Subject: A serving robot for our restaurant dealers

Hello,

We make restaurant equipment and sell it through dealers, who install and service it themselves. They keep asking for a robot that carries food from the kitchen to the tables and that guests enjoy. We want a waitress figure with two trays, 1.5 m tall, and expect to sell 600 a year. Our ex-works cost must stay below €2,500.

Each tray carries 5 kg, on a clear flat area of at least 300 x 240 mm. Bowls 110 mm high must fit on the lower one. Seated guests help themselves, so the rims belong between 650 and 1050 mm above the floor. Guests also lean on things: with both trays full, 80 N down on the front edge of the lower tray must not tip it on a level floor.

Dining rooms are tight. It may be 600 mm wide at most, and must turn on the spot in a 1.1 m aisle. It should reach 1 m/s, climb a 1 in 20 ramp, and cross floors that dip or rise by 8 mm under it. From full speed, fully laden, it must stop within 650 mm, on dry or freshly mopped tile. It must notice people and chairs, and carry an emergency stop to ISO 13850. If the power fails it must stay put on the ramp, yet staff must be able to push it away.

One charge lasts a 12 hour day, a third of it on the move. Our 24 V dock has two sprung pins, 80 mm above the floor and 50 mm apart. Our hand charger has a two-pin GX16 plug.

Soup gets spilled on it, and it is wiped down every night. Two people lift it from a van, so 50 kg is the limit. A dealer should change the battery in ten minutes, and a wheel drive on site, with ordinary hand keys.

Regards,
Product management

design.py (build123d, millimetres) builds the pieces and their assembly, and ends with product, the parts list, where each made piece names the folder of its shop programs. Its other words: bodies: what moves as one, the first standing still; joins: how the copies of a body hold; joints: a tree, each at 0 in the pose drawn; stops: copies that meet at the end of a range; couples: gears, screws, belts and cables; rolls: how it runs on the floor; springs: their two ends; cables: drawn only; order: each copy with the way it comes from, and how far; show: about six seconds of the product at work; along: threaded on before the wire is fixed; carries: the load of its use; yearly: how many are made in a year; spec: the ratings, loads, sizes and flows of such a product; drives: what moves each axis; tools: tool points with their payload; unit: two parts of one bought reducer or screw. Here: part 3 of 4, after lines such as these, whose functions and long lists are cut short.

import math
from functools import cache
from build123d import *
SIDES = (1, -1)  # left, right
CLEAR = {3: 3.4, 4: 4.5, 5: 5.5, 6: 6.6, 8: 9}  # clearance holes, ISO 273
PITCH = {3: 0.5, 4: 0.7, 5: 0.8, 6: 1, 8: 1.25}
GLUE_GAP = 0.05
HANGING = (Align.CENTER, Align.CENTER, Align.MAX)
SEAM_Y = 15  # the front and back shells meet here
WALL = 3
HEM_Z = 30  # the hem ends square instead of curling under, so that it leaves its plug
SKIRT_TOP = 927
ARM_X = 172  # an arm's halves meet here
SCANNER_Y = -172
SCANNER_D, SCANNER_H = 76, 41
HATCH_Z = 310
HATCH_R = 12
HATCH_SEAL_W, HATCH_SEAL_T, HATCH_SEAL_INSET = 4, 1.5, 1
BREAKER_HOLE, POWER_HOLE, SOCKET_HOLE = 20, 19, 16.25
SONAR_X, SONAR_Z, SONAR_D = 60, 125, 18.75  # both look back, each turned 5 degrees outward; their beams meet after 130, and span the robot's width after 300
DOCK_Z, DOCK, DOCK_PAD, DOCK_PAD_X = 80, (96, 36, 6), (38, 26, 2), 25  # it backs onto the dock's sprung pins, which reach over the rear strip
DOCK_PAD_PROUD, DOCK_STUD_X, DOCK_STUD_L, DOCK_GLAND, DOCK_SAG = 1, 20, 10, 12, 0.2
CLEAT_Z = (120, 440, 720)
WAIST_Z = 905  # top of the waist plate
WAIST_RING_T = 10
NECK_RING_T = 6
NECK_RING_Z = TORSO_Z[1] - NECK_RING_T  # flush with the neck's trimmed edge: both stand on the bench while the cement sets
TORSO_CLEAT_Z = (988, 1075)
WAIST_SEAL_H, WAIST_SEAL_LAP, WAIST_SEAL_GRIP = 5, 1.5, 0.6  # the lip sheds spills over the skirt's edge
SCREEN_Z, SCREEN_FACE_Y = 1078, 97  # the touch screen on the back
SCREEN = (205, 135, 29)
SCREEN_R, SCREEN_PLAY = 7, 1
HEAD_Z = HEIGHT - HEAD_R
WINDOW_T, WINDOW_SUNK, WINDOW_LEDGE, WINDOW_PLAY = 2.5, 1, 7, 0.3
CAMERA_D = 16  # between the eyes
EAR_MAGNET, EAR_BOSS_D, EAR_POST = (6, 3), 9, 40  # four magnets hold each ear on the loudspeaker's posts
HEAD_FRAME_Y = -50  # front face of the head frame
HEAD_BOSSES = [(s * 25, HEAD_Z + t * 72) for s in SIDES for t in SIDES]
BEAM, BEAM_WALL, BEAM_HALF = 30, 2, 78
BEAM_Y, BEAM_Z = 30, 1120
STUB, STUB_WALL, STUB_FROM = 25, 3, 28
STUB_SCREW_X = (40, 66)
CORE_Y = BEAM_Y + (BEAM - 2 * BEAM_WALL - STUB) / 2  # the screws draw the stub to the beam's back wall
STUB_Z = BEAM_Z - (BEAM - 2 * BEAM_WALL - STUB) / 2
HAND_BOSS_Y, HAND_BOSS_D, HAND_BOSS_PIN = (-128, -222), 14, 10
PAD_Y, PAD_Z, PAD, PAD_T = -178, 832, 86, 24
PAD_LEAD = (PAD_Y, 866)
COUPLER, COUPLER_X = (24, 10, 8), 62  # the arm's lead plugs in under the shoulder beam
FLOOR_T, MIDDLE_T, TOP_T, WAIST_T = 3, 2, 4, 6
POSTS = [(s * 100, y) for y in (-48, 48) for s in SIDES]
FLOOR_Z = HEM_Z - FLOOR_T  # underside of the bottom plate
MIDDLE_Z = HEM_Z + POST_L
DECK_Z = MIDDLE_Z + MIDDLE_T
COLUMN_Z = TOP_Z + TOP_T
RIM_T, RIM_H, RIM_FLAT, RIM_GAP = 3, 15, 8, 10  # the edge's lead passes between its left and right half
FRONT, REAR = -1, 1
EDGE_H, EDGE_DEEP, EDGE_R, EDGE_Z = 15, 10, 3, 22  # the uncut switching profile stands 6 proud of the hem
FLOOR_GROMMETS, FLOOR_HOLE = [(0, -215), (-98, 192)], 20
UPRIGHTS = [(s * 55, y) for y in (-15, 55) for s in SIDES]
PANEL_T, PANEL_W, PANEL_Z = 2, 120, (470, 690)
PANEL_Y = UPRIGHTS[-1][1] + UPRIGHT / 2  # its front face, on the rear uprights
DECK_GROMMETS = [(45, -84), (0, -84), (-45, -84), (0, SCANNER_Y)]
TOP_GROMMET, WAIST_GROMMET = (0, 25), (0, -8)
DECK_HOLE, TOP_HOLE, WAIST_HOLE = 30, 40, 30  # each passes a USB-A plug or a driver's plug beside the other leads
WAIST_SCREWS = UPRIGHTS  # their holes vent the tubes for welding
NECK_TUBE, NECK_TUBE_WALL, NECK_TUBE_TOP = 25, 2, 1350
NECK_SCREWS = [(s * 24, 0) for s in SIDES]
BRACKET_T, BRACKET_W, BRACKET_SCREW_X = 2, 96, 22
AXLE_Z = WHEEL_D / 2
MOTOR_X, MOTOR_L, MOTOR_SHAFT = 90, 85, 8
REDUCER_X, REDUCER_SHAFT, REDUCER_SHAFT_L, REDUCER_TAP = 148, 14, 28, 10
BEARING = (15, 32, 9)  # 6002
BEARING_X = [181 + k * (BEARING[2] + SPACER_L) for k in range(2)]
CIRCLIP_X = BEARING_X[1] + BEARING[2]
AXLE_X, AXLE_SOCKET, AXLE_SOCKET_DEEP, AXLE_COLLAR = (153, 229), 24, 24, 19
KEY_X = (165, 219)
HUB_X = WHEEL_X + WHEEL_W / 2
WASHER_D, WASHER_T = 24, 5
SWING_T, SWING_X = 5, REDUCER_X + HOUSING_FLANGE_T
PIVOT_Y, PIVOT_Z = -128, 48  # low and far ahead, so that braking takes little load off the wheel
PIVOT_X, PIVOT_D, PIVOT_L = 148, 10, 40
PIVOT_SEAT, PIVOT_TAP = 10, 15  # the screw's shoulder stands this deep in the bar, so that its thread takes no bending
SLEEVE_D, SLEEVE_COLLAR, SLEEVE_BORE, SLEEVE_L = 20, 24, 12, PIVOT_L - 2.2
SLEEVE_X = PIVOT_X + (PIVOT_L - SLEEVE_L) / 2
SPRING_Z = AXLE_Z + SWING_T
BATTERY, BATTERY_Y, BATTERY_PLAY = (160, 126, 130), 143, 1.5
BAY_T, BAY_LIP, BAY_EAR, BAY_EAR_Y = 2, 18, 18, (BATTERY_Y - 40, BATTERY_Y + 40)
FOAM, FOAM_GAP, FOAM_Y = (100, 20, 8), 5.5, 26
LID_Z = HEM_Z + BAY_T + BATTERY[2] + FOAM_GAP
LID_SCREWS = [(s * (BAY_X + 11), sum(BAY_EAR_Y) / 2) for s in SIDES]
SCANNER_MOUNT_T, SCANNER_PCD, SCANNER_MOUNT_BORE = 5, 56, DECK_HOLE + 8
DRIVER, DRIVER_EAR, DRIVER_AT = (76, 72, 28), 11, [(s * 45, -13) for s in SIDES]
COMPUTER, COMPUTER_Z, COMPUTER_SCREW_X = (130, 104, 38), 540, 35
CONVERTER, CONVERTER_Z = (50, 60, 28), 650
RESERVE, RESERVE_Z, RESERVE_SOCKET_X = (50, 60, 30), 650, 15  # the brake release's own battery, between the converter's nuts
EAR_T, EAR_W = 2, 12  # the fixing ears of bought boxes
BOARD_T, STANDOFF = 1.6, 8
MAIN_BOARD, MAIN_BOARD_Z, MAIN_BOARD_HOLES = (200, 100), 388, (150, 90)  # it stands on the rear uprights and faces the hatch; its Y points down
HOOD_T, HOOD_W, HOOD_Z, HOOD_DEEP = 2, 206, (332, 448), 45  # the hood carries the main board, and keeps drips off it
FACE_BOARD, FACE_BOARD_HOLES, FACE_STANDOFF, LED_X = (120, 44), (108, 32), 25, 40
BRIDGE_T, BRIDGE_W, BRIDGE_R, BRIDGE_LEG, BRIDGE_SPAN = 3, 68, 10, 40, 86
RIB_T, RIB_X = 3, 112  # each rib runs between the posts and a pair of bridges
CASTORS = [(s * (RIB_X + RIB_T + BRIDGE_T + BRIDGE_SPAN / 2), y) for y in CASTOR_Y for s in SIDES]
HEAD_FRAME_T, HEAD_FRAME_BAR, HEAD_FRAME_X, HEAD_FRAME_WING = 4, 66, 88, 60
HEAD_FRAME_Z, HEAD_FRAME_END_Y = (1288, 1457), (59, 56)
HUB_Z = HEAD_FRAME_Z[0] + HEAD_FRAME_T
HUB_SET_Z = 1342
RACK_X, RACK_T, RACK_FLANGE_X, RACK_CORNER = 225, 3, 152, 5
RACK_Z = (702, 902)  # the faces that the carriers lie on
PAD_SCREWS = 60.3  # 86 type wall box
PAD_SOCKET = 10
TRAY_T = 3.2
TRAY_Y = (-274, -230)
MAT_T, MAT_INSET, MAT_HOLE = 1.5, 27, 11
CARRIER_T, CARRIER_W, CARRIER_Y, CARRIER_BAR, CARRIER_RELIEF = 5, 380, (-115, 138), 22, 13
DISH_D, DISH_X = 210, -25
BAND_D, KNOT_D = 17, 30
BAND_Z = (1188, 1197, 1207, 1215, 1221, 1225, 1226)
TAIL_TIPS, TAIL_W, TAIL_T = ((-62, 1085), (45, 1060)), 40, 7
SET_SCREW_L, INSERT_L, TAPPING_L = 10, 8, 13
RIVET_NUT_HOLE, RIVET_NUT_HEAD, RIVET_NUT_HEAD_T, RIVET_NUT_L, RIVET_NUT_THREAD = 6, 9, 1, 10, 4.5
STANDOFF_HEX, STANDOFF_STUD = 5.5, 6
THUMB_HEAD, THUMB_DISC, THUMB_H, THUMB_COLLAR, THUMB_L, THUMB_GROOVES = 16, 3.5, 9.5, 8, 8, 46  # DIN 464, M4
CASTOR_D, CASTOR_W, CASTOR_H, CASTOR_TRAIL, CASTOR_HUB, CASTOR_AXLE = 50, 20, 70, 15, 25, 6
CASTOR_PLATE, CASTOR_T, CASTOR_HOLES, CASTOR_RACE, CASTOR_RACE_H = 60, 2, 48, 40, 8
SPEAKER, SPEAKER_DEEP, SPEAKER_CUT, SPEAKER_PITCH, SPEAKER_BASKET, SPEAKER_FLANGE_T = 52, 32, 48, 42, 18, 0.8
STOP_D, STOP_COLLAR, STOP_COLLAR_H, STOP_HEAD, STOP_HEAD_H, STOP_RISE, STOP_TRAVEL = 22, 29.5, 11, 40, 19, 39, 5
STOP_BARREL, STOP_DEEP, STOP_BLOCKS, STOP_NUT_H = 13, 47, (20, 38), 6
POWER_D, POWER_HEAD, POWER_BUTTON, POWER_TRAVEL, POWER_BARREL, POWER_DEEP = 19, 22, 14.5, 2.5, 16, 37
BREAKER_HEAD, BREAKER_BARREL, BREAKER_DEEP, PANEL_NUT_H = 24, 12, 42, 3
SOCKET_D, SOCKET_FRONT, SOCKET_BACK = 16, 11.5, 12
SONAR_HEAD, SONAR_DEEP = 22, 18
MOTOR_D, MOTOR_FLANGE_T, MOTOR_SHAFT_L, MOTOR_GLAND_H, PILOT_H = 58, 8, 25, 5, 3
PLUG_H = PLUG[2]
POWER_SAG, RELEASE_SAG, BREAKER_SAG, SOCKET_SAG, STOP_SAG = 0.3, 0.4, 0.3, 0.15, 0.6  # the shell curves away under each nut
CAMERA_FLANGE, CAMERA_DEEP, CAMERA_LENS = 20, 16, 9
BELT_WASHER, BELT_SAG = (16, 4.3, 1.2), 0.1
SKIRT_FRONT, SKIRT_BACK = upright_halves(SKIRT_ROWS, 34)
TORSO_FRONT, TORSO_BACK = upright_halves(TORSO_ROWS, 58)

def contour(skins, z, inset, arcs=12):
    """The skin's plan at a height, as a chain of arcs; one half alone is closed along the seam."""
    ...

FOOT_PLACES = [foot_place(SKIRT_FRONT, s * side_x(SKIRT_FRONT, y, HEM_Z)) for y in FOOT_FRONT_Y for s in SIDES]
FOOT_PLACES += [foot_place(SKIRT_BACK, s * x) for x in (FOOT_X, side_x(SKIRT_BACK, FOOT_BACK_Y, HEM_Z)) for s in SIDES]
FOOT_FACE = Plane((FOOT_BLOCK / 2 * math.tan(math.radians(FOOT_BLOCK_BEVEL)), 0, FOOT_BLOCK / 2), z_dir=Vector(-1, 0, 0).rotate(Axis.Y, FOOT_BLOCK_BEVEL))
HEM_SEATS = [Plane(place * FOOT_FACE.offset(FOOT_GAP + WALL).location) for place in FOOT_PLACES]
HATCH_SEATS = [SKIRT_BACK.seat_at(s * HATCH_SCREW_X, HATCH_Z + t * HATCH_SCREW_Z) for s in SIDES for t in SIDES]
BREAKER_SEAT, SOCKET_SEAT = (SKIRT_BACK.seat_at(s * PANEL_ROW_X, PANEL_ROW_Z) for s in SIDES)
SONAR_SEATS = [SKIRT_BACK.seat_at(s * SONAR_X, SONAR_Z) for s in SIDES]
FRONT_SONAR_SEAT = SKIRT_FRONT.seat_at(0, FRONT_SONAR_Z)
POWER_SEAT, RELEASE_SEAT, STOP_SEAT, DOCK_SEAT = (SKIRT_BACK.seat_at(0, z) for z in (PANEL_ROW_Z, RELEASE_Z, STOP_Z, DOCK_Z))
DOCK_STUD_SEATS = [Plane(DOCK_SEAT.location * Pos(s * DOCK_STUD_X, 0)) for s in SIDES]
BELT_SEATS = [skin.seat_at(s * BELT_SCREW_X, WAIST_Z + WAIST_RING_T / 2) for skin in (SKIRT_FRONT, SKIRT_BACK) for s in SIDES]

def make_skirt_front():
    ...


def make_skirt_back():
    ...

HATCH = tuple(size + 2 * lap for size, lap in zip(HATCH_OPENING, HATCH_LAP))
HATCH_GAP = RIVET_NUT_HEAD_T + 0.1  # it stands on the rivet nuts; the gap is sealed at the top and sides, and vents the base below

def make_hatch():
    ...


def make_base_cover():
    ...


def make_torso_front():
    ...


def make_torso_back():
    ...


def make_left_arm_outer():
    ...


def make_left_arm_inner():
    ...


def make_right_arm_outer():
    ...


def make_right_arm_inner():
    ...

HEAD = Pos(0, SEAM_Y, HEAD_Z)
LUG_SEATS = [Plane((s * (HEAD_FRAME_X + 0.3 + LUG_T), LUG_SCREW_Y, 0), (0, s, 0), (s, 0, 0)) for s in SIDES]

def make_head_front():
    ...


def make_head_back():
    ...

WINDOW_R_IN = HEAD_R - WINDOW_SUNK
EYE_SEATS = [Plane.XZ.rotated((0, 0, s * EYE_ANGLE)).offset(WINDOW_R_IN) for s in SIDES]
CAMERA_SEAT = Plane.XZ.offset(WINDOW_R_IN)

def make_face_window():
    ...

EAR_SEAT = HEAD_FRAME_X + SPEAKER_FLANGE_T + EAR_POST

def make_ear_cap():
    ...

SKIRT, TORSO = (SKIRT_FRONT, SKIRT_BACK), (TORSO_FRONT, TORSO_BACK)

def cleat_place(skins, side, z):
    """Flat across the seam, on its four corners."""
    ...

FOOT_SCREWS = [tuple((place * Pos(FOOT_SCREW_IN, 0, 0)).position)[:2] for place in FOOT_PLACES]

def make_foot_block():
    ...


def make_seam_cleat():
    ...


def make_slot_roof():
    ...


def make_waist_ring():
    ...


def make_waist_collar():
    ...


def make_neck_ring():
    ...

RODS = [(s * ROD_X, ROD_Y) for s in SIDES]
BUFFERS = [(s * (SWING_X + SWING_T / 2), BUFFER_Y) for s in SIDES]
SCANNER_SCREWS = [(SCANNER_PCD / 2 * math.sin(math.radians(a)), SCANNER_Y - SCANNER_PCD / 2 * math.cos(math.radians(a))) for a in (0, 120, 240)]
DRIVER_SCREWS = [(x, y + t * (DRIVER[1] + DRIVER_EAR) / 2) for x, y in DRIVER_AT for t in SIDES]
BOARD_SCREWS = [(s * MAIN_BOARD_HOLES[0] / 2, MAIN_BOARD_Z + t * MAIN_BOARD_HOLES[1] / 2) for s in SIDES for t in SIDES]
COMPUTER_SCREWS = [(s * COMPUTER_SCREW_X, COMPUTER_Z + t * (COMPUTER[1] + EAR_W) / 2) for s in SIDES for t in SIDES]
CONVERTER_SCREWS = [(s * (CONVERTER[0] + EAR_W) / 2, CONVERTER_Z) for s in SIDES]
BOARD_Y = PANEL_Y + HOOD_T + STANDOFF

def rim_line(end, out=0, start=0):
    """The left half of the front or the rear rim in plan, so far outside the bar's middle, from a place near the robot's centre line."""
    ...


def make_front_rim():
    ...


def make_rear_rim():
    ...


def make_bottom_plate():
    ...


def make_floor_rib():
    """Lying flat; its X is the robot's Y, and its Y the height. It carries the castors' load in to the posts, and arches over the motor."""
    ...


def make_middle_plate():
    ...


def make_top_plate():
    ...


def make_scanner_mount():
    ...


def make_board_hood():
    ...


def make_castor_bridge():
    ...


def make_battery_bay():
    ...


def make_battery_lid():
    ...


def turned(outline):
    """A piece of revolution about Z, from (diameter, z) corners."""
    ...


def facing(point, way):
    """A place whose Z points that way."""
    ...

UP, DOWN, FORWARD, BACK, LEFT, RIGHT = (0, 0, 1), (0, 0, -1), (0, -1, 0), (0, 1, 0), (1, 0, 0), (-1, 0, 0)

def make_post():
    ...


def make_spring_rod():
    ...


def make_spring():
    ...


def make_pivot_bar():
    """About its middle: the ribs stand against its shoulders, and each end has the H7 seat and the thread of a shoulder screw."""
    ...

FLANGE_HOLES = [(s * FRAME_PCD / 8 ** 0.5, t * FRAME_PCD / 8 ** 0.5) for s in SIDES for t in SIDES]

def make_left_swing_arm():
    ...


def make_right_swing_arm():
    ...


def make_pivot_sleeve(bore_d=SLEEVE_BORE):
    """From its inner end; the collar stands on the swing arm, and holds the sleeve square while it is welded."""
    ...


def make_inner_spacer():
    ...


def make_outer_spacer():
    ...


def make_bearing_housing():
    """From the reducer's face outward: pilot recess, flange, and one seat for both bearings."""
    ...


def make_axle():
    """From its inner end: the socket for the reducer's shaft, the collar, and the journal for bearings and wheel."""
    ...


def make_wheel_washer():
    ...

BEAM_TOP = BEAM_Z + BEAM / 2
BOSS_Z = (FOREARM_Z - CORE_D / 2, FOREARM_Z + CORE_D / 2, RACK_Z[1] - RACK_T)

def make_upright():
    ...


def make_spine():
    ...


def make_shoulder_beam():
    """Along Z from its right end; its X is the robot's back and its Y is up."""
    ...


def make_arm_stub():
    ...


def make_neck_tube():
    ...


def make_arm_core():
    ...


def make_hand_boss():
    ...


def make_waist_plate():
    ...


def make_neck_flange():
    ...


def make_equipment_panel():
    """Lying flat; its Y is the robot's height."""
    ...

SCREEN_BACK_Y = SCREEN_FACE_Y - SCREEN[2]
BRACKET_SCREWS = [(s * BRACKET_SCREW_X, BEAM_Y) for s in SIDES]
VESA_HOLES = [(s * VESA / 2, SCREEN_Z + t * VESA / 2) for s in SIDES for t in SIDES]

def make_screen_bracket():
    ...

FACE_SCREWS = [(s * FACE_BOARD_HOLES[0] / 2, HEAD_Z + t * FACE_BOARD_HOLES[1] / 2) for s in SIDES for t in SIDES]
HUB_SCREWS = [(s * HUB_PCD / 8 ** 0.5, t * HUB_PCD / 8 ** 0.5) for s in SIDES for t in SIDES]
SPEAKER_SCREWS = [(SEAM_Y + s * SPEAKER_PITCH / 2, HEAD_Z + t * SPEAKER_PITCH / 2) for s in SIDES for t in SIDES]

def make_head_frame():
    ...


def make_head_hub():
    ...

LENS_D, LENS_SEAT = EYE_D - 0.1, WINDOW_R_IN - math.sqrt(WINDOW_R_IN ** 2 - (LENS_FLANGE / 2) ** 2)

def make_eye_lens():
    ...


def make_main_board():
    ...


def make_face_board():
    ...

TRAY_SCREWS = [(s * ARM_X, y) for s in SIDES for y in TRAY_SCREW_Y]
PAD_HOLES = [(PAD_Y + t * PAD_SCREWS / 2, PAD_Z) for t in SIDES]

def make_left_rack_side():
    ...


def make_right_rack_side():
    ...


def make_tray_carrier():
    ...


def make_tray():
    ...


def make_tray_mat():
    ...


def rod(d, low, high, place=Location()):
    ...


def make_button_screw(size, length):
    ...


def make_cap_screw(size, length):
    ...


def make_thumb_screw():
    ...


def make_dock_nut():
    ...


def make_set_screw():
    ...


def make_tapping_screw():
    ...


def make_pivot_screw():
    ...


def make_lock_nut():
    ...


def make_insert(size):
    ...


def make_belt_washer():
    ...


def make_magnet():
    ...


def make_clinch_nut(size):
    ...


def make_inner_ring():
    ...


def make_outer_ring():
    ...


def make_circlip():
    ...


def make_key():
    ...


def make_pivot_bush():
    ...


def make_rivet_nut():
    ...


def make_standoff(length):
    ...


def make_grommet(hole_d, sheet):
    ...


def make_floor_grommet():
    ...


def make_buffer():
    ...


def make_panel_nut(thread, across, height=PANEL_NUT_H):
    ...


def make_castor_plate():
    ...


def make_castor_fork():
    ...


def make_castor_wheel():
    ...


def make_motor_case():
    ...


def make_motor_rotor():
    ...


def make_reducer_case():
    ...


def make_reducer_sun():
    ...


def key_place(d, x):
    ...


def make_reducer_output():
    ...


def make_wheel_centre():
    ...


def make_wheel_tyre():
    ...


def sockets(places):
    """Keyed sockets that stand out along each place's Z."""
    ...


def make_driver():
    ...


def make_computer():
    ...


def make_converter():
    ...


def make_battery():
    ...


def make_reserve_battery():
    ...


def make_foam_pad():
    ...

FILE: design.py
SCANNER_TAPS = [(x, y - SCANNER_Y) for x, y in SCANNER_SCREWS]


def make_scanner():
    with BuildPart() as scanner:
        add(turned([(0, 0), (SCANNER_D, 0), (SCANNER_D, 18), (SCANNER_D - 4, 20), (SCANNER_D - 6, SCANNER_H), (0, SCANNER_H)]))
        fillet(scanner.faces().sort_by(Axis.Z)[-1].edges(), 3)
        add([rod(3, 0, 7, Pos(x, y)) for x, y in SCANNER_TAPS], mode=Mode.SUBTRACT)
    return scanner.part


DOCK_PADS = [Pos(s * DOCK_PAD_X, 0, DOCK[2] + DOCK_PAD_PROUD) for s in SIDES]


def make_dock_pad():
    with BuildPart() as pad:
        with BuildSketch():
            RectangleRounded(*DOCK_PAD[:2], 3)
        extrude(amount=-DOCK_PAD[2])
    return pad.part


def make_dock_contacts():
    with BuildPart() as block:
        with BuildSketch():
            RectangleRounded(*DOCK[:2], 6)
        extrude(amount=DOCK[2])
        fillet(block.faces().sort_by(Axis.Z)[-1].edges(), 2)
        add([place * make_dock_pad() for place in DOCK_PADS], mode=Mode.SUBTRACT)
        add([rod(DOCK_GLAND, -PLUG_H, 0), *[rod(4, -DOCK_STUD_L, 0, Pos(s * DOCK_STUD_X, 0)) for s in SIDES]])
    return block.part


GLASS_ROOM = 1.2


def bezel(size, radius, glass):
    with BuildPart() as case:
        with BuildSketch():
            RectangleRounded(*size[:2], radius)
        extrude(amount=size[2])
        fillet(case.faces().sort_by(Axis.Z)[-1].edges(), 2)
        add(make_glass([side + 2 * GLASS_ROOM for side in glass], size[2]), mode=Mode.SUBTRACT)
    return case.part


def make_glass(size, face):
    with BuildPart() as glass:
        with BuildSketch(Plane.XY.offset(face)):
            RectangleRounded(*size, 2)
        extrude(amount=-1)
    return glass.part


SCREEN_GLASS, PAD_GLASS = (172, 108), (78, 78)
SCREEN_SOCKET_X, SCREEN_SOCKET_Z = 65, -38  # supply on one side and data on the other
PAD_SEAM, PAD_SEAM_Z = 0.6, 16  # between the pad's box and its bezel


def make_screen():
    with BuildPart() as screen:
        add(bezel(SCREEN, SCREEN_R, SCREEN_GLASS))
        add(sockets([Pos(s * SCREEN_SOCKET_X, SCREEN_SOCKET_Z) * Rot(180, 0, 0) for s in SIDES]))
        add([rod(4, 0, 8, Pos(x, z - SCREEN_Z)) for x, z in VESA_HOLES], mode=Mode.SUBTRACT)
    return screen.part


def make_return_pad():
    with BuildPart() as pad:
        add([bezel((PAD, PAD, PAD_T), 5, PAD_GLASS), rod(PAD_SOCKET, -PLUG_H, 0, Pos(0, PAD_LEAD[1] - PAD_Z))])
        with BuildSketch(Plane.XY.offset(PAD_SEAM_Z)):
            Rectangle(PAD + 1, PAD + 1)
            RectangleRounded(PAD - 2 * PAD_SEAM, PAD - 2 * PAD_SEAM, 5 - PAD_SEAM, mode=Mode.SUBTRACT)
        extrude(amount=PAD_SEAM, mode=Mode.SUBTRACT)
        add([rod(4, 0, 8, Pos(s * PAD_SCREWS / 2, 0)) for s in SIDES], mode=Mode.SUBTRACT)
    return pad.part


def make_coupler():
    with BuildPart() as coupler:
        Box(*COUPLER, align=HANGING)
        fillet(coupler.edges().filter_by(Axis.X).group_by(Axis.Z)[0], 2)
    return coupler.part


CAMERA_SAG = WINDOW_R_IN - math.sqrt(WINDOW_R_IN ** 2 - (CAMERA_FLANGE / 2) ** 2)


def make_camera():
    barrel, face = CAMERA_D - 2 * GLUE_GAP, CAMERA_SAG + WINDOW_T
    return turned([(0, -CAMERA_DEEP), (CAMERA_FLANGE, -CAMERA_DEEP), (CAMERA_FLANGE, 0), (barrel, 0), (barrel, face), (barrel - 3, face), (CAMERA_LENS, face - 1), (0, face - 1)])


def make_loudspeaker():
    rim, t = SPEAKER_CUT - 1.2, SPEAKER_FLANGE_T
    with BuildPart() as speaker:
        with BuildSketch():
            RectangleRounded(SPEAKER, SPEAKER, 6)
            with GridLocations(SPEAKER_PITCH, SPEAKER_PITCH, 2, 2):
                Circle(CLEAR[3] / 2, mode=Mode.SUBTRACT)
        extrude(amount=t)
        add(turned([(0, 2), (rim + 3, 2), (rim + 3, 0), (rim, 0), (rim - 3, -SPEAKER_BASKET), (38, -SPEAKER_BASKET), (40, -21), (40, -29), (38, -SPEAKER_DEEP), (0, -SPEAKER_DEEP)]))
        add(turned([(0, 3), (rim - 6, 3), (rim - 8, 0), (17, -14), (0, -11)]), mode=Mode.SUBTRACT)
    return speaker.part


STOP_STEM, STOP_GASKET, STOP_SQUEEZE = 18, 1.5, 0.5


def make_stop_body():
    with BuildPart() as body:
        add([rod(STOP_COLLAR, STOP_GASKET, STOP_COLLAR_H), rod(STOP_D, -STOP_BARREL, STOP_GASKET)])
        add(rod(STOP_STEM + 0.3, STOP_COLLAR_H - STOP_TRAVEL - 1, STOP_COLLAR_H), mode=Mode.SUBTRACT)
    return body.part


def make_stop_gasket():
    with BuildPart() as gasket:
        add(rod(STOP_COLLAR, -STOP_SQUEEZE, STOP_GASKET))  # the nut squeezes it onto the shell
        Hole(STOP_D / 2)
    return gasket.part


def make_stop_head():
    with BuildPart() as head:
        add(rod(STOP_HEAD, STOP_RISE - STOP_HEAD_H, STOP_RISE))
        fillet(head.faces().sort_by(Axis.Z)[-1].edges(), STOP_HEAD_H / 2)
        add(rod(STOP_STEM, STOP_COLLAR_H - 1, STOP_RISE - 2))
    return head.part


def make_stop_contacts():
    with BuildPart() as contacts:
        with Locations((0, 0, -STOP_BARREL)):
            Box(STOP_COLLAR, STOP_COLLAR, 6, align=HANGING)
            Box(*STOP_BLOCKS, STOP_DEEP - STOP_BARREL, align=HANGING)
    return contacts.part


def make_power_body():
    seat = -0.5 - POWER_TRAVEL
    return turned([(0, seat), (POWER_BUTTON + 0.2, seat), (POWER_BUTTON + 0.2, 2), (POWER_HEAD - 1.6, 2), (POWER_HEAD, 1.2), (POWER_HEAD, 0), (POWER_D, 0),
                   (POWER_D, -POWER_BARREL), (POWER_D - 2, -POWER_BARREL), (POWER_D - 2, -POWER_DEEP), (0, -POWER_DEEP)])


def make_power_button():
    return turned([(0, -0.5), (POWER_BUTTON, -0.5), (POWER_BUTTON, 2), (POWER_BUTTON - 0.6, 2.3), (0, 2.3)])


def make_breaker():
    return turned([(0, 7), (11, 7), (12, 2), (BREAKER_HEAD - 2, 2), (BREAKER_HEAD, 0), (BREAKER_HOLE, 0), (BREAKER_HOLE, -BREAKER_BARREL),
                   (BREAKER_HOLE - 2, -BREAKER_BARREL), (BREAKER_HOLE - 2, -BREAKER_DEEP), (0, -BREAKER_DEEP)])


def make_charge_socket():
    with BuildPart() as socket:
        add(turned([(0, 1), (13.2, 1), (13.2, SOCKET_FRONT), (SOCKET_D, SOCKET_FRONT), (SOCKET_D, 0), (19, 0), (19, -2.5), (SOCKET_D, -2.5), (SOCKET_D, -7.5), (10, -7.5), (10, -SOCKET_BACK), (0, -SOCKET_BACK)]))
        add([rod(2, 0, SOCKET_FRONT - 2, Pos(s * 3.8, 0)) for s in SIDES])
    return socket.part


def make_sonar():
    barrel = SONAR_D - 4 * GLUE_GAP
    return turned([(0, 1.5), (SONAR_HEAD - 2, 1.5), (SONAR_HEAD, 0), (barrel, 0), (barrel, 1 - SONAR_DEEP), (barrel - 2, -SONAR_DEEP), (0, -SONAR_DEEP)])


# ---- Soft goods, and the dish

def safety_edge(end):
    """The dark band under the hem: a switching profile that is stuck on the rim from one wheel round to the other."""
    path = rim_line(end, (RIM_T + EDGE_DEEP) / 2)
    with BuildPart() as strip:
        with BuildSketch(Plane(path @ 0, (0, end, 0), LEFT)) as section:
            Rectangle(EDGE_DEEP, EDGE_H)
            fillet(section.vertices().group_by(Axis.X)[-1], EDGE_R)
        sweep(path=path)
        mirror(about=Plane.YZ)
    return strip.part


def make_bumper():
    return safety_edge(FRONT)


def make_rear_strip():
    return safety_edge(REAR)

def make_waist_seal():
    """A wedge that is stuck round the torso and lies on the skirt's top edge."""
    with BuildPart() as seal:
        for z, outline in ((SKIRT_TOP, contour(SKIRT, SKIRT_TOP, -WAIST_SEAL_LAP, 6)), (SKIRT_TOP + WAIST_SEAL_H, contour(TORSO, SKIRT_TOP, -WAIST_SEAL_LAP, 6))):
            with BuildSketch(Plane.XY.offset(z)):
                add(outline)
        loft(ruled=True)
        with BuildSketch(Plane.XY.offset(SKIRT_TOP)):
            add(contour(TORSO, SKIRT_TOP, WAIST_SEAL_GRIP, 6))
        extrude(amount=WAIST_SEAL_H, dir=UP, mode=Mode.SUBTRACT)
    return seal.part


def make_hatch_seal():
    """Foam tape on the hatch's top and sides; the screws squeeze it onto the skirt."""
    width, height = (size - 2 * HATCH_SEAL_INSET for size in HATCH)
    with BuildPart() as seal:
        with BuildSketch(Plane.XZ.offset(-100)):
            with Locations((0, HATCH_Z)):
                RectangleRounded(width, height, HATCH_R - HATCH_SEAL_INSET)
                RectangleRounded(width - 2 * HATCH_SEAL_W, height - 2 * HATCH_SEAL_W, HATCH_R - HATCH_SEAL_INSET - HATCH_SEAL_W, mode=Mode.SUBTRACT)
            with Locations((0, HATCH_Z - height / 2)):
                Rectangle(HATCH[0], 2 * HATCH_R, mode=Mode.SUBTRACT)
        extrude(amount=-200)
        add(SKIRT_BACK.solid(-HATCH_GAP), mode=Mode.INTERSECT)
        add(SKIRT_BACK.solid(HATCH_SEAL_T - HATCH_GAP), mode=Mode.SUBTRACT)
    return seal.part


def make_neckerchief():
    half = [(TORSO_FRONT if k < 3 else TORSO_BACK).seat(z, (90 - 30 * k) % 180, 0.2 - BAND_D / 2).origin for k, z in enumerate(BAND_Z)]
    half = [Vector(abs(p.X), p.Y, p.Z) for p in half]
    knot = TORSO_FRONT.seat(BAND_Z[0] - 3, 90, 0.2 - KNOT_D / 2).origin
    with BuildPart() as scarf:
        with BuildLine() as path:
            Spline(knot + (6, 0, 0), *half[1:], *[Vector(-p.X, p.Y, p.Z) for p in half[-2:0:-1]], knot - (6, 0, 0))
        with BuildSketch(Plane(path.line @ 0, z_dir=path.line % 0)):
            Circle(BAND_D / 2)
        sweep()
        for tip_x, tip_z in TAIL_TIPS:
            for share, width in ((0.04, 0.3), (0.25, 0.5), (0.5, 0.95), (0.7, 1), (0.87, 0.62), (1, 0.1)):
                seat = TORSO_FRONT.seat_at(tip_x * share, BAND_Z[0] + (tip_z - BAND_Z[0]) * share, -TAIL_T * (1.7 - share))
                across = (Vector(tip_x, 0, tip_z - BAND_Z[0])).cross(seat.z_dir)
                with BuildSketch(Plane(seat.origin, across, seat.z_dir.cross(across))):
                    Ellipse(width * TAIL_W / 2, TAIL_T / 2 * math.sqrt(width))
            loft()
        with Locations(knot):
            Sphere(KNOT_D / 2)
    return scarf.part


def make_dish():
    return turned([(0, 2), (104, 2), (106, 0), (114, 0), (118, 3), (DISH_D, 21), (DISH_D - 2, 24), (116, 7), (0, 6)])


# ---- Where the copies go

def row(points, z, way=UP):
    return [facing((x, y, z), way) for x, y in points]


def upright_row(points, y, way):
    return [facing((x, y, z), way) for x, z in points]


def sideways(side, origin):
    """Z outward on that side, Y up."""
    return Location(Plane(origin, (0, side, 0), (side, 0, 0)))


def on_axles(*places):
    return [sideways(s, (0, 0, AXLE_Z)) * place for s in SIDES for place in places]


def along(x):
    return Pos(0, 0, x)


FLIP = Rot(180, 0, 0)
FRONT_VIEW, REAR_VIEW = Location(Plane.XZ), Location(Plane((0, 0, 0), RIGHT, BACK))
FACE_Y = HEAD_FRAME_Y - FACE_STANDOFF
TRAY_Z = [z + CARRIER_T for z in RACK_Z]
CASTOR_PLACES = [Pos(x, y, CASTOR_H) * Rot(0, 0, -90) for x, y in CASTORS]
CASTOR_SCREWS = [(x + s * CASTOR_HOLES / 2, y + t * CASTOR_HOLES / 2) for x, y in CASTORS for s in SIDES for t in SIDES]
PAD_PLACES = [sideways(s, (s * RACK_X, PAD_Y, PAD_Z)) for s in SIDES]
SCREEN_PLACE = Pos(0, SCREEN_BACK_Y, SCREEN_Z) * REAR_VIEW
STOP_PLACE, POWER_PLACE, RELEASE_PLACE, BREAKER_PLACE, DOCK_PLACE = map(Location, (STOP_SEAT, POWER_SEAT, RELEASE_SEAT, BREAKER_SEAT, DOCK_SEAT))
RIM_PLACES = [Pos(0, 0, FLOOR_Z - RIM_H / 2) * Rot(0, turn, 0) for turn in (0, 180)]
CAMERA_PLACE = HEAD * Location(CAMERA_SEAT.offset(-CAMERA_SAG))
SOCKET_PLACE = Location(SOCKET_SEAT) * along(-WALL - SOCKET_SAG)
AT = {
    "Front rim": RIM_PLACES,
    "Rear rim": RIM_PLACES,
    "Floor grommet": row(FLOOR_GROMMETS, HEM_Z),
    "Castor bridge": [Pos(x, y, HEM_Z) for x, y in CASTORS],
    "Castor screw": row(CASTOR_SCREWS, CASTOR_H - CASTOR_T, DOWN),
    "Castor nut": row(CASTOR_SCREWS, CASTOR_H + BRIDGE_T),
    "Floor rib": [Location(Plane.YZ.offset(s * (RIB_X + RIB_T / 2) - RIB_T / 2)) for s in SIDES],
    "Spring rod": row(RODS, HEM_Z),
    "Rod screw": row(RODS, FLOOR_Z, DOWN) + row(RODS, DECK_Z),
    "Spring": row(RODS, SPRING_Z),
    "Post": [Pos(x, y, z) for z in (HEM_Z, DECK_Z) for x, y in POSTS],
    "Post screw": row(POSTS, FLOOR_Z, DOWN),
    "Post nut": row(POSTS, COLUMN_Z),
    "Dock pad": [DOCK_PLACE * place for place in DOCK_PADS],
    "Dock nut": [Location(seat.offset(-WALL - DOCK_SAG)) * FLIP for seat in DOCK_STUD_SEATS],
    "Foam pad": row([(0, BATTERY_Y + s * FOAM_Y) for s in SIDES], LID_Z),
    "Lid screw": row(LID_SCREWS, LID_Z + BAY_T),
    "Sheet nut": row(LID_SCREWS, LID_Z - BAY_T, DOWN) + row(DRIVER_SCREWS, MIDDLE_Z, DOWN) + upright_row(COMPUTER_SCREWS, PANEL_Y, FORWARD) + upright_row(CONVERTER_SCREWS, PANEL_Y + PANEL_T, BACK),
    "Buffer": row(BUFFERS, MIDDLE_Z),
    "Buffer screw": row(BUFFERS, DECK_Z),
    "Deck grommet": row(DECK_GROMMETS, DECK_Z),
    "Scanner screw": row(SCANNER_SCREWS, MIDDLE_Z, DOWN),
    "Servo driver": [Pos(x, y, DECK_Z) for x, y in DRIVER_AT],
    "Driver screw": row(DRIVER_SCREWS, DECK_Z + EAR_T),
    "Pivot sleeve": [sideways(s, (s * SLEEVE_X, PIVOT_Y, PIVOT_Z)) for s in SIDES],
    "Pivot bush": [facing((s * x, PIVOT_Y, PIVOT_Z), (s * way, 0, 0)) for s in SIDES for x, way in ((SLEEVE_X, -1), (SLEEVE_X + SLEEVE_L, 1))],
    "Pivot screw": [sideways(s, (s * (PIVOT_X - PIVOT_SEAT), PIVOT_Y, PIVOT_Z)) for s in SIDES],
    "Drive": on_axles(along(0)),
    "Bearing housing": on_axles(along(REDUCER_X)),
    "Bearing": on_axles(*map(along, BEARING_X)),
    "Spacer": on_axles(along(BEARING_X[0] + BEARING[2])),
    "Circlip": on_axles(along(CIRCLIP_X)),
    "Axle": on_axles(along(AXLE_X[0])),
    "Wheel key": on_axles(key_place(BEARING[0], KEY_X[1])),
    "Wheel washer": on_axles(along(HUB_X)),
    "Wheel screw": on_axles(along(HUB_X + WASHER_T)),
    "Housing screw": on_axles(*[Pos(x, y, SWING_X + SWING_T) for x, y in FLANGE_HOLES]),
    "Motor screw": on_axles(*[Pos(x, y, MOTOR_X - MOTOR_FLANGE_T) * FLIP for x, y in FLANGE_HOLES]),
    "Upright": [Pos(x, y, COLUMN_Z) for x, y in UPRIGHTS],
    "Board standoff": upright_row(BOARD_SCREWS, PANEL_Y + HOOD_T, BACK),
    "Board screw": upright_row(FACE_SCREWS, FACE_Y - BOARD_T, FORWARD) + upright_row(BOARD_SCREWS, BOARD_Y + BOARD_T, BACK),
    "Equipment screw": upright_row(COMPUTER_SCREWS, PANEL_Y + PANEL_T + EAR_T, BACK) + upright_row(CONVERTER_SCREWS, PANEL_Y - EAR_T, FORWARD),
    "Arm coupler": [Pos(s * COUPLER_X, BEAM_Y, BEAM_Z - BEAM / 2) for s in SIDES],
    "Seam cleat": [cleat_place(skins, s, z) for skins, heights in ((SKIRT, CLEAT_Z), (TORSO, TORSO_CLEAT_Z)) for z in heights for s in SIDES],
    "Foot block": FOOT_PLACES,
    "Foot insert": row(FOOT_SCREWS, HEM_Z + INSERT_L),
    "Foot screw": row(FOOT_SCREWS, FLOOR_Z, DOWN),
    "Hem insert": [place * FOOT_FACE.location for place in FOOT_PLACES],
    "Hem screw": [Location(seat.offset(GLUE_GAP)) for seat in HEM_SEATS],
    "Waist screw": row(WAIST_SCREWS, WAIST_Z + WAIST_RING_T),
    "Belt insert": [Location(seat.offset(-WALL - 3 * GLUE_GAP)) for seat in BELT_SEATS],
    "Belt washer": [Location(seat.offset(BELT_SAG)) for seat in BELT_SEATS],
    "Belt screw": [Location(seat.offset(BELT_SAG + BELT_WASHER[2])) for seat in BELT_SEATS],
    "Rivet nut": [Location(seat) for seat in HATCH_SEATS],
    "Hatch screw": [Location(seat.offset(HATCH_GAP + WALL)) for seat in HATCH_SEATS],
    "Sonar": [Location(seat) for seat in SONAR_SEATS],
    "Neck screw": row(NECK_SCREWS, NECK_RING_Z + NECK_RING_T),
    "Arm stub": [Location(Plane((s * STUB_FROM, CORE_Y, STUB_Z), BACK, (s, 0, 0))) for s in SIDES],
    "Arm core": [Pos(s * ARM_X, 0, 0) for s in SIDES],
    "Hand boss": [Pos(s * ARM_X, y, BOSS_Z[0]) for s in SIDES for y in HAND_BOSS_Y],
    "Arm screw": upright_row([(s * x, STUB_Z) for s in SIDES for x in STUB_SCREW_X], BEAM_Y + BEAM / 2, BACK),
    "Screen screw": upright_row(VESA_HOLES, SCREEN_BACK_Y - BRACKET_T, FORWARD),
    "Bracket screw": row(BRACKET_SCREWS, BEAM_TOP + BRACKET_T),
    "Face standoff": upright_row(FACE_SCREWS, HEAD_FRAME_Y, FORWARD),
    "Eye lens": [HEAD * Location(seat.offset(-LENS_SEAT)) for seat in EYE_SEATS],
    "Face screw": upright_row(HEAD_BOSSES, HEAD_FRAME_Y + HEAD_FRAME_T, BACK),
    "Hub screw": row([(x, BEAM_Y + y) for x, y in HUB_SCREWS], HEAD_FRAME_Z[0], DOWN),
    "Set screw": [sideways(s, (s * (NECK_TUBE / 2 + SET_SCREW_L), BEAM_Y, HUB_SET_Z)) for s in SIDES],
    "Loudspeaker": [sideways(s, (s * HEAD_FRAME_X, SEAM_Y, HEAD_Z)) for s in SIDES],
    "Speaker post": [sideways(s, (s * (HEAD_FRAME_X + SPEAKER_FLANGE_T), y, z)) for s in SIDES for y, z in SPEAKER_SCREWS],
    "Lug screw": [HEAD * Location(seat) for seat in LUG_SEATS],
    "Ear cap": [HEAD * sideways(s, (0, 0, 0)) for s in SIDES],
    "Ear magnet": [sideways(s, (s * EAR_SEAT, y, z)) for s in SIDES for y, z in SPEAKER_SCREWS],
    "Pad screw": [sideways(-s, (s * (RACK_X - RACK_T), y, z)) for s in SIDES for y, z in PAD_HOLES],
    "Rack screw": row([(s * ARM_X, y) for s in SIDES for y in HAND_BOSS_Y], RACK_Z[1]),
    "Tray nut": [facing((px, y + py, z - RACK_T), DOWN) for y, z in zip(TRAY_Y, RACK_Z) for px, py in TRAY_SCREWS],
    "Tray carrier": [Pos(0, y, z) for y, z in zip(TRAY_Y, RACK_Z)],
    "Tray": [Pos(0, y, z) for y, z in zip(TRAY_Y, TRAY_Z)],
    "Tray mat": [Pos(0, y, z + TRAY_T) for y, z in zip(TRAY_Y, TRAY_Z)],
    "Tray screw": [Pos(px, y + py, z + TRAY_T) for y, z in zip(TRAY_Y, TRAY_Z) for px, py in TRAY_SCREWS],
}

if __name__ == "__main__":
    bridge, post, rib, spring_rod, spring, driver = make_castor_bridge(), make_post(), make_floor_rib(), make_spring_rod(), make_spring(), make_driver()
    castor_plate, castor_fork, castor_wheel = make_castor_plate(), make_castor_fork(), make_castor_wheel()
    housing, axle, motor_case, reducer_case, wheel_centre = make_bearing_housing(), make_axle(), make_motor_case(), make_reducer_case(), make_wheel_centre()
    upright, cleat, foot_block, arm_stub, arm_core, hand_boss = make_upright(), make_seam_cleat(), make_foot_block(), make_arm_stub(), make_arm_core(), make_hand_boss()
    ear_cap, return_pad, carrier, tray, mat = make_ear_cap(), make_return_pad(), make_tray_carrier(), make_tray(), make_tray_mat()
    assembly = Compound(children=[
        Pos() * make_bottom_plate(),  # Bottom plate-1
        *[place * make_front_rim() for place in AT["Front rim"]],  # Front rim
        *[place * make_rear_rim() for place in AT["Rear rim"]],  # Rear rim
        *[place * rib for place in AT["Floor rib"]],  # Floor rib
        sideways(1, (0, PIVOT_Y, PIVOT_Z)) * make_pivot_bar(),  # Pivot bar-1
        *[place * bridge for place in AT["Castor bridge"]],  # Castor bridge
        Pos(0, BATTERY_Y, HEM_Z) * make_battery_bay(),  # Battery bay-1
        *[place * castor_plate for place in CASTOR_PLACES],  # Castor plate
        *[place * castor_fork for place in CASTOR_PLACES],  # Castor fork
        *[place * castor_wheel for place in CASTOR_PLACES],  # Castor wheel
        *[place * make_button_screw(6, 10) for place in AT["Castor screw"]],  # Castor screw
        *[place * make_clinch_nut(6) for place in AT["Castor nut"]],  # Castor nut
        *[place * make_clinch_nut(4) for place in AT["Sheet nut"]],  # Sheet nut
        *[place * spring_rod for place in AT["Spring rod"]],  # Spring rod
        *[place * make_button_screw(6, 12) for place in AT["Rod screw"]],  # Rod screw
        *[place * spring for place in AT["Spring"]],  # Spring
        *[place * post for place in AT["Post"]],  # Post
        *[place * make_button_screw(8, 16) for place in AT["Post screw"]],  # Post screw
        *[place * make_lock_nut() for place in AT["Post nut"]],  # Post nut
        Pos(0, 0, EDGE_Z) * make_bumper(),  # Bumper strip-1
        Pos(0, 0, EDGE_Z) * make_rear_strip(),  # Rear strip-1
        *[place * make_floor_grommet() for place in AT["Floor grommet"]],  # Floor grommet
        Pos(0, BATTERY_Y, HEM_Z + BAY_T) * make_battery(),  # Battery-1
        *[place * make_foam_pad() for place in AT["Foam pad"]],  # Foam pad
        Pos() * make_battery_lid(),  # Battery lid-1
        *[place * make_thumb_screw() for place in AT["Lid screw"]],  # Lid screw
        Pos() * make_middle_plate(),  # Middle plate-1
        *[place * make_buffer() for place in AT["Buffer"]],  # Buffer
        *[place * make_button_screw(6, 8) for place in AT["Buffer screw"]],  # Buffer screw
        *[place * make_grommet(DECK_HOLE, MIDDLE_T) for place in AT["Deck grommet"]],  # Deck grommet
        Pos() * make_scanner_mount(),  # Scanner mount-1
        Pos(0, SCANNER_Y, DECK_Z + SCANNER_MOUNT_T) * make_scanner(),  # Laser scanner-1
        *[place * make_button_screw(3, 12) for place in AT["Scanner screw"]],  # Scanner screw
        *[place * driver for place in AT["Servo driver"]],  # Servo driver
        *[place * make_cap_screw(4, 8) for place in AT["Driver screw"]],  # Driver screw
        Pos(SWING_X, 0, AXLE_Z) * make_left_swing_arm(),  # Left swing arm-1
        Pos(-SWING_X, 0, AXLE_Z) * make_right_swing_arm(),  # Right swing arm-1
        *[place * make_pivot_sleeve() for place in AT["Pivot sleeve"]],  # Pivot sleeve
        *[place * make_pivot_bush() for place in AT["Pivot bush"]],  # Pivot bush
        *[place * make_pivot_screw() for place in AT["Pivot screw"]],  # Pivot screw
        *[place * housing for place in AT["Bearing housing"]],  # Bearing housing
        *[place * make_outer_ring() for place in AT["Bearing"]],  # Bearing outer ring
        *[place * make_inner_ring() for place in AT["Bearing"]],  # Bearing inner ring
        *[place * make_outer_spacer() for place in AT["Spacer"]],  # Outer spacer
        *[place * make_inner_spacer() for place in AT["Spacer"]],  # Inner spacer
        *[place * make_circlip() for place in AT["Circlip"]],  # Circlip
        *[place * axle for place in AT["Axle"]],  # Axle
        *[place * make_key() for place in AT["Wheel key"]],  # Wheel key
        *[place * wheel_centre for place in AT["Drive"]],  # Wheel centre
        *[place * make_wheel_tyre() for place in AT["Drive"]],  # Wheel tyre
        *[place * make_wheel_washer() for place in AT["Wheel washer"]],  # Wheel washer
        *[place * make_cap_screw(6, 16) for place in AT["Wheel screw"]],  # Wheel screw
        *[place * reducer_case for place in AT["Drive"]],  # Reducer case
        *[place * make_reducer_sun() for place in AT["Drive"]],  # Reducer sun
        *[place * make_reducer_output() for place in AT["Drive"]],  # Reducer output
        *[place * make_cap_screw(5, 20) for place in AT["Housing screw"]],  # Housing screw
        *[place * motor_case for place in AT["Drive"]],  # Motor case
        *[place * make_motor_rotor() for place in AT["Drive"]],  # Motor rotor
        *[place * make_cap_screw(5, 16) for place in AT["Motor screw"]],  # Motor screw
        Pos() * make_top_plate(),  # Top plate-1
        *[place * upright for place in AT["Upright"]],  # Upright
        Pos(0, PANEL_Y, 0) * REAR_VIEW * make_equipment_panel(),  # Equipment panel-1
        Pos() * make_board_hood(),  # Board hood-1
        Pos() * make_waist_plate(),  # Waist plate-1
        Pos(0, BEAM_Y, WAIST_Z) * make_spine(),  # Spine-1
        sideways(1, (-BEAM_HALF, BEAM_Y, BEAM_Z)) * make_shoulder_beam(),  # Shoulder beam-1
        Pos(0, BEAM_Y, BEAM_TOP) * make_neck_tube(),  # Neck tube-1
        Pos() * make_neck_flange(),  # Neck flange-1
        Pos(*TOP_GROMMET, COLUMN_Z) * make_grommet(TOP_HOLE, TOP_T),  # Top grommet-1
        Pos(*WAIST_GROMMET, WAIST_Z) * make_grommet(WAIST_HOLE, WAIST_T),  # Waist grommet-1
        *[place * make_standoff(STANDOFF) for place in AT["Board standoff"]],  # Board standoff
        Location(Plane((0, BOARD_Y, MAIN_BOARD_Z), LEFT, BACK)) * make_main_board(),  # Main board-1
        Pos(0, PANEL_Y + PANEL_T, COMPUTER_Z) * REAR_VIEW * make_computer(),  # Computer-1
        Pos(0, PANEL_Y, CONVERTER_Z) * FRONT_VIEW * make_converter(),  # Converter-1
        Pos(0, PANEL_Y + PANEL_T, RESERVE_Z) * REAR_VIEW * make_reserve_battery(),  # Reserve battery-1
        *[place * make_coupler() for place in AT["Arm coupler"]],  # Arm coupler
        *[place * make_cap_screw(4, 8) for place in AT["Equipment screw"]],  # Equipment screw
        Pos() * make_skirt_back(),  # Skirt back-1
        Pos() * make_skirt_front(),  # Skirt front-1
        Pos() * make_base_cover(),  # Base cover-1
        Pos() * make_slot_roof(),  # Slot roof-1
        Pos() * make_waist_ring(),  # Waist ring-1
        Pos() * make_waist_collar(),  # Waist collar-1
        Pos() * make_waist_seal(),  # Waist seal-1
        *[place * cleat for place in AT["Seam cleat"]],  # Seam cleat
        *[place * foot_block for place in AT["Foot block"]],  # Foot block
        *[place * make_insert(5) for place in AT["Foot insert"]],  # Foot insert
        *[place * make_insert(4) for place in AT["Belt insert"]],  # Belt insert
        *[place * make_belt_washer() for place in AT["Belt washer"]],  # Belt washer
        *[place * make_button_screw(4, 12) for place in AT["Belt screw"]],  # Belt screw
        *[place * make_insert(4) for place in AT["Hem insert"]],  # Hem insert
        *[place * make_button_screw(4, 10) for place in AT["Hem screw"]],  # Hem screw
        *[place * make_button_screw(5, 10) for place in AT["Foot screw"]],  # Foot screw
        *[place * make_button_screw(5, 16) for place in AT["Waist screw"]],  # Waist screw
        *[place * make_rivet_nut() for place in AT["Rivet nut"]],  # Rivet nut
        Pos() * make_hatch(),  # Hatch-1
        Pos() * make_hatch_seal(),  # Hatch seal-1
        *[place * make_button_screw(4, 16) for place in AT["Hatch screw"]],  # Hatch screw
        *[place * make_sonar() for place in AT["Sonar"]],  # Sonar
        Location(FRONT_SONAR_SEAT) * make_sonar(),  # Front sonar-1
        BREAKER_PLACE * make_breaker(),  # Breaker-1
        BREAKER_PLACE * along(-WALL - BREAKER_SAG) * make_panel_nut(BREAKER_HOLE, BREAKER_HEAD),  # Breaker nut-1
        SOCKET_PLACE * make_charge_socket(),  # Charge socket-1
        Location(SOCKET_SEAT) * FLIP * make_panel_nut(SOCKET_D, SOCKET_D + 2, 2),  # Socket nut-1
        DOCK_PLACE * make_dock_contacts(),  # Dock contacts-1
        *[place * make_dock_pad() for place in AT["Dock pad"]],  # Dock pad
        *[place * make_dock_nut() for place in AT["Dock nut"]],  # Dock nut
        Pos() * make_torso_back(),  # Torso back-1
        Pos() * make_torso_front(),  # Torso front-1
        Pos() * make_neck_ring(),  # Neck ring-1
        *[place * make_cap_screw(4, 12) for place in AT["Neck screw"]],  # Neck screw
        STOP_PLACE * make_stop_body(),  # Stop body-1
        STOP_PLACE * make_stop_head(),  # Stop head-1
        STOP_PLACE * make_stop_gasket(),  # Stop gasket-1
        STOP_PLACE * along(-WALL - STOP_SAG) * make_panel_nut(STOP_D, STOP_D + 3, STOP_NUT_H),  # Stop nut-1
        STOP_PLACE * make_stop_contacts(),  # Stop contacts-1
        POWER_PLACE * make_power_body(),  # Power switch-1
        POWER_PLACE * make_power_button(),  # Power button-1
        POWER_PLACE * along(-WALL - POWER_SAG) * make_panel_nut(POWER_D, POWER_HEAD),  # Power nut-1
        RELEASE_PLACE * make_power_body(),  # Release switch-1
        RELEASE_PLACE * make_power_button(),  # Release button-1
        RELEASE_PLACE * along(-WALL - RELEASE_SAG) * make_panel_nut(POWER_D, POWER_HEAD),  # Release nut-1
        *[place * arm_stub for place in AT["Arm stub"]],  # Arm stub
        *[place * arm_core for place in AT["Arm core"]],  # Arm core
        *[place * hand_boss for place in AT["Hand boss"]],  # Hand boss
        Pos() * make_left_arm_outer(),  # Left arm outer-1
        Pos() * make_left_arm_inner(),  # Left arm inner-1
        Pos() * make_right_arm_outer(),  # Right arm outer-1
        Pos() * make_right_arm_inner(),  # Right arm inner-1
        *[place * make_cap_screw(6, 30) for place in AT["Arm screw"]],  # Arm screw
        Pos() * make_screen_bracket(),  # Screen bracket-1
        SCREEN_PLACE * make_screen(),  # Touch screen-1
        SCREEN_PLACE * make_glass(SCREEN_GLASS, SCREEN[2]),  # Screen glass-1
        *[place * make_cap_screw(4, 8) for place in AT["Screen screw"]],  # Screen screw
        *[place * make_cap_screw(4, 8) for place in AT["Bracket screw"]],  # Bracket screw
        Pos() * make_head_frame(),  # Head frame-1
        *[place * make_standoff(FACE_STANDOFF) for place in AT["Face standoff"]],  # Face standoff
        Pos(0, FACE_Y, HEAD_Z) * FRONT_VIEW * make_face_board(),  # Face board-1
        *[place * make_button_screw(3, 6) for place in AT["Board screw"]],  # Board screw
        HEAD * make_head_front(),  # Head front-1
        HEAD * make_head_back(),  # Head back-1
        HEAD * make_face_window(),  # Face window-1
        *[place * make_eye_lens() for place in AT["Eye lens"]],  # Eye lens
        CAMERA_PLACE * make_camera(),  # Camera-1
        *[place * make_tapping_screw() for place in AT["Face screw"]],  # Face screw
        Pos(0, BEAM_Y, HUB_Z) * make_head_hub(),  # Head hub-1
        *[place * make_cap_screw(4, 12) for place in AT["Hub screw"]],  # Hub screw
        *[place * make_set_screw() for place in AT["Set screw"]],  # Set screw
        *[place * make_loudspeaker() for place in AT["Loudspeaker"]],  # Loudspeaker
        *[place * make_standoff(EAR_POST) for place in AT["Speaker post"]],  # Speaker post
        *[place * make_magnet() for place in AT["Ear magnet"]],  # Ear magnet
        *[place * make_button_screw(3, 8) for place in AT["Lug screw"]],  # Lug screw
        *[place * ear_cap for place in AT["Ear cap"]],  # Ear cap
        Pos() * make_left_rack_side(),  # Left rack side-1
        Pos() * make_right_rack_side(),  # Right rack side-1
        *[place * return_pad for place in PAD_PLACES],  # Return pad

        *[place * make_glass(PAD_GLASS, PAD_T) for place in PAD_PLACES],  # Pad glass
        *[place * make_button_screw(4, 10) for place in AT["Pad screw"]],  # Pad screw
        *[place * make_button_screw(6, 10) for place in AT["Rack screw"]],  # Rack screw
        *[place * carrier for place in AT["Tray carrier"]],  # Tray carrier
        *[place * tray for place in AT["Tray"]],  # Tray
        *[place * make_button_screw(5, 14) for place in AT["Tray screw"]],  # Tray screw
        *[place * make_clinch_nut(5) for place in AT["Tray nut"]],  # Tray nut
        *[place * mat for place in AT["Tray mat"]],  # Tray mat
        Pos() * make_neckerchief(),  # Neckerchief-1
        Pos(DISH_X, TRAY_Y[1], TRAY_Z[1] + TRAY_T + MAT_T) * make_dish(),  # Dish-1
    ])


# ---- The product

def made(material, finish, *names):
    return {name: {"folder": name.lower().replace(" ", "_"), "material": material, "finish": finish} for name in names}


def standard(designation, *names, **more):
    return {name: {"bought": designation, **more} for name in names}


def unit(designation, parts):
    """A bought unit; each of its parts has a material, a finish, its grams and its threads."""
    return {name: {"bought": designation, "material": material, "finish": finish, "grams": grams, **({"threads": threads} if threads else {})}
            for name, (material, finish, grams, *threads) in parts.items()}


def thread(male, size, start, end, pitch=None):
    start, end = ([0, 0, p] if isinstance(p, (int, float)) else list(p) for p in (start, end))
    return {"male": male, "d": size, "pitch": pitch or PITCH[size], "from": start, "to": end}


def taps(size, points, start, end):
    return [thread(False, size, (x, y, start), (x, y, end)) for x, y in points]


def standoff_threads(length):
    return thread(True, 3, 0, -STANDOFF_STUD), thread(False, 3, length, length - STANDOFF_STUD)


STEEL, BLACK_COAT, WHITE = "mild steel S235", "black paint", "#f4f2ec paint"
PIECES = {
    **made("ABS", WHITE, "Skirt back", "Base cover", "Hatch", "Slot roof", "Torso front", "Torso back", "Left arm outer", "Left arm inner", "Right arm outer", "Right arm inner",
           "Head front", "Head back", "Ear cap"),
    **made("ABS", "#b8142c paint", "Skirt front"),
    **made("ABS", "white plastic", "Waist ring", "Waist collar", "Neck ring", "Seam cleat", "Foot block"),
    **made("ABS", "#d9d6d2 plastic", "Tray"),
    **made("PC", "#0c0d10 plastic", "Face window"),
    **made("acrylic", "#bfefff plastic", "Eye lens"),
    **made("rubber", "#4a3436 rubber", "Tray mat"),
    **made(STEEL, BLACK_COAT, "Bottom plate", "Front rim", "Rear rim", "Floor rib", "Pivot bar", "Castor bridge", "Battery bay", "Battery lid", "Middle plate", "Top plate", "Upright",
           "Equipment panel", "Board hood", "Waist plate", "Spine", "Shoulder beam", "Neck tube", "Neck flange", "Screen bracket"),
    **made(STEEL, "zinc steel", "Left swing arm", "Right swing arm", "Pivot sleeve", "Wheel washer", "Arm stub", "Arm core", "Hand boss"),
    **made("free-cutting steel 11SMnPb30", "zinc steel", "Post", "Spring rod"),
    **made("free-cutting steel 11SMnPb30", "bright steel", "Inner spacer", "Outer spacer"),
    **made("steel C45", "blackened steel", "Axle"),
    **made("spring steel", "blackened steel", "Spring"),
    **made("aluminium 6061-T6", "aluminium", "Bearing housing", "Head hub", "Scanner mount", "Tray carrier"),
    **made("aluminium 5052-H32", "aluminium", "Head frame"),
    **made(STEEL, "#b4b7bb paint", "Left rack side", "Right rack side"),
    **made("FR4", "green", "Main board", "Face board"),
    **standard("ISO7380 M3x6", "Board screw"),
    **standard("ISO7380 M3x8", "Lug screw"),
    **standard("ISO7380 M3x12", "Scanner screw"),
    **standard("ISO7380 M4x10", "Pad screw", "Hem screw", finish="zinc steel"),
    **standard("ISO7380 M4x12", "Belt screw", finish="zinc steel"),
    **standard("ISO7380 M4x16", "Hatch screw", finish="zinc steel"),
    **standard("ISO7380 M5x10", "Foot screw"),
    **standard("ISO7380 M5x14", "Tray screw", finish="stainless steel"),
    **standard("ISO7380 M5x16", "Waist screw"),
    **standard("ISO7380 M6x8", "Buffer screw"),
    **standard("ISO7380 M6x10", "Castor screw", "Rack screw"),
    **standard("ISO7380 M6x12", "Rod screw"),
    **standard("ISO7380 M8x16", "Post screw"),
    **standard("ISO4762 M4x8", "Driver screw", "Equipment screw", "Screen screw", "Bracket screw"),
    **standard("ISO4762 M4x12", "Neck screw", "Hub screw"),
    **standard("ISO4762 M5x16", "Motor screw"),
    **standard("ISO4762 M5x20", "Housing screw"),
    **standard("ISO4762 M6x16", "Wheel screw"),
    **standard("ISO4762 M6x30", "Arm screw"),
    **standard("CLINCH M4", "Sheet nut"),
    **standard("CLINCH M5", "Tray nut"),
    **standard("CLINCH M6", "Castor nut"),
    **standard("INSERT M4x8", "Belt insert", "Hem insert"),
    **standard("ISO4026 M6x10", "Set screw"),
    **standard("TAPPING 3.5x13", "Face screw"),
    **standard("ISO7040 M8", "Post nut"),
    **standard("ISO4032 M4", "Dock nut"),
    **standard("INSERT M5x8", "Foot insert"),
    **standard("MAGNET 6x3", "Ear magnet"),
    **standard("BEARING 6002", "Bearing inner ring", "Bearing outer ring"),
    **unit("shoulder screw 10 x 50, M8, ISO 7379, 12.9", {"Pivot screw": ("alloy steel 12.9", "blackened steel", 45, thread(True, 8, -2.8, -13))}),
    **unit("flanged plain bush 10 x 12 x 10, flange 18, plastic", {"Pivot bush": ("filled pa6 with solid lubricant", "dark grey plastic", 0.7)}),
    **unit("bore circlip DIN 472 32 x 1.2, groove 33.7 x 1.3", {"Circlip": ("spring steel", "blackened spring steel", 2.3)}),
    **unit("parallel key DIN6885 A 5 x 5 x 16, steel C45", {"Wheel key": ("steel C45", "bright steel", 2.9)}),
    **unit("blind rivet nut M4, flat head, sheet 0.5-3, steel", {"Rivet nut": ("zinc steel", "zinc steel", 1.4, thread(False, 4, RIVET_NUT_THREAD - RIVET_NUT_L, -RIVET_NUT_L))}),
    **unit("brass board spacer M3 x 8, with stud", {"Board standoff": ("brass", "brass", 1.8, *standoff_threads(STANDOFF))}),
    **unit("brass board spacer M3 x 25, with stud", {"Face standoff": ("brass", "brass", 5.6, *standoff_threads(FACE_STANDOFF))}),
    **unit("knurled thumb screw M4 x 8, with collar, head 16 x 9.5", {"Lid screw": ("stainless steel 303", "stainless steel", 8.4, thread(True, 4, 0, -THUMB_L))}),
    **unit("large or penny washer M4, 16 x 1.2, zinc steel", {"Belt washer": ("mild steel", "zinc steel", 1.76)}),
    **unit("rubber grommet for a 20 mm hole, 20 x 15, 3 mm panel", {"Floor grommet": ("rubber", "black rubber", 2.17)}),
    **unit("steel hexagon spacer M3 x 40, with stud", {"Speaker post": ("zinc steel", "zinc steel", 8.2, *standoff_threads(EAR_POST))}),
    **unit("rubber grommet for a 30 mm hole, 30 x 25, 2 mm panel", {"Deck grommet": ("rubber", "black rubber", 3)}),
    **unit("rubber grommet for a 30 mm hole, 30 x 25, 6 mm panel", {"Waist grommet": ("rubber", "black rubber", 4)}),
    **unit("rubber grommet for a 40 mm hole, 40 x 35, 4 mm panel", {"Top grommet": ("rubber", "black rubber", 5)}),
    **unit("rubber bump stop 20 x 20, one tapped hole M6", {"Buffer": ("rubber", "black rubber", 12, thread(False, 6, 0, -7))}),
    **unit("self-adhesive switching safety edge 15 x 10, 730 long, four-core lead", {"Bumper strip": ("rubber", "dark grey rubber", 130)}),
    **unit("self-adhesive switching safety edge 15 x 10, 680 long, four-core lead", {"Rear strip": ("rubber", "dark grey rubber", 115)}),
    **unit("self-adhesive silicone lip strip 7 x 5, by the metre", {"Waist seal": ("silicone", "#f4f2ec rubber", 14)}),
    **unit("self-adhesive closed-cell foam tape 4 x 1.5, by the metre", {"Hatch seal": ("foam", "grey foam", 1)}),
    **unit("self-adhesive foam pad 100 x 20 x 8", {"Foam pad": ("foam", "black foam", 1.3)}),
    **unit("short-trail swivel castor, top plate 60 x 60, 50 x 20 crowned rubber wheel, 15 offset, 40 kg",
           {"Castor plate": ("zinc steel", "zinc steel", 86), "Castor fork": ("zinc steel", "zinc steel", 93), "Castor wheel": ("rubber", "grey", 33)}),
    **unit("drive wheel 150 x 40, polyurethane on aluminium, 15 mm keyed bore", {"Wheel centre": ("aluminium", "aluminium", 360), "Wheel tyre": ("polyurethane rubber", "dark grey rubber", 245)}),
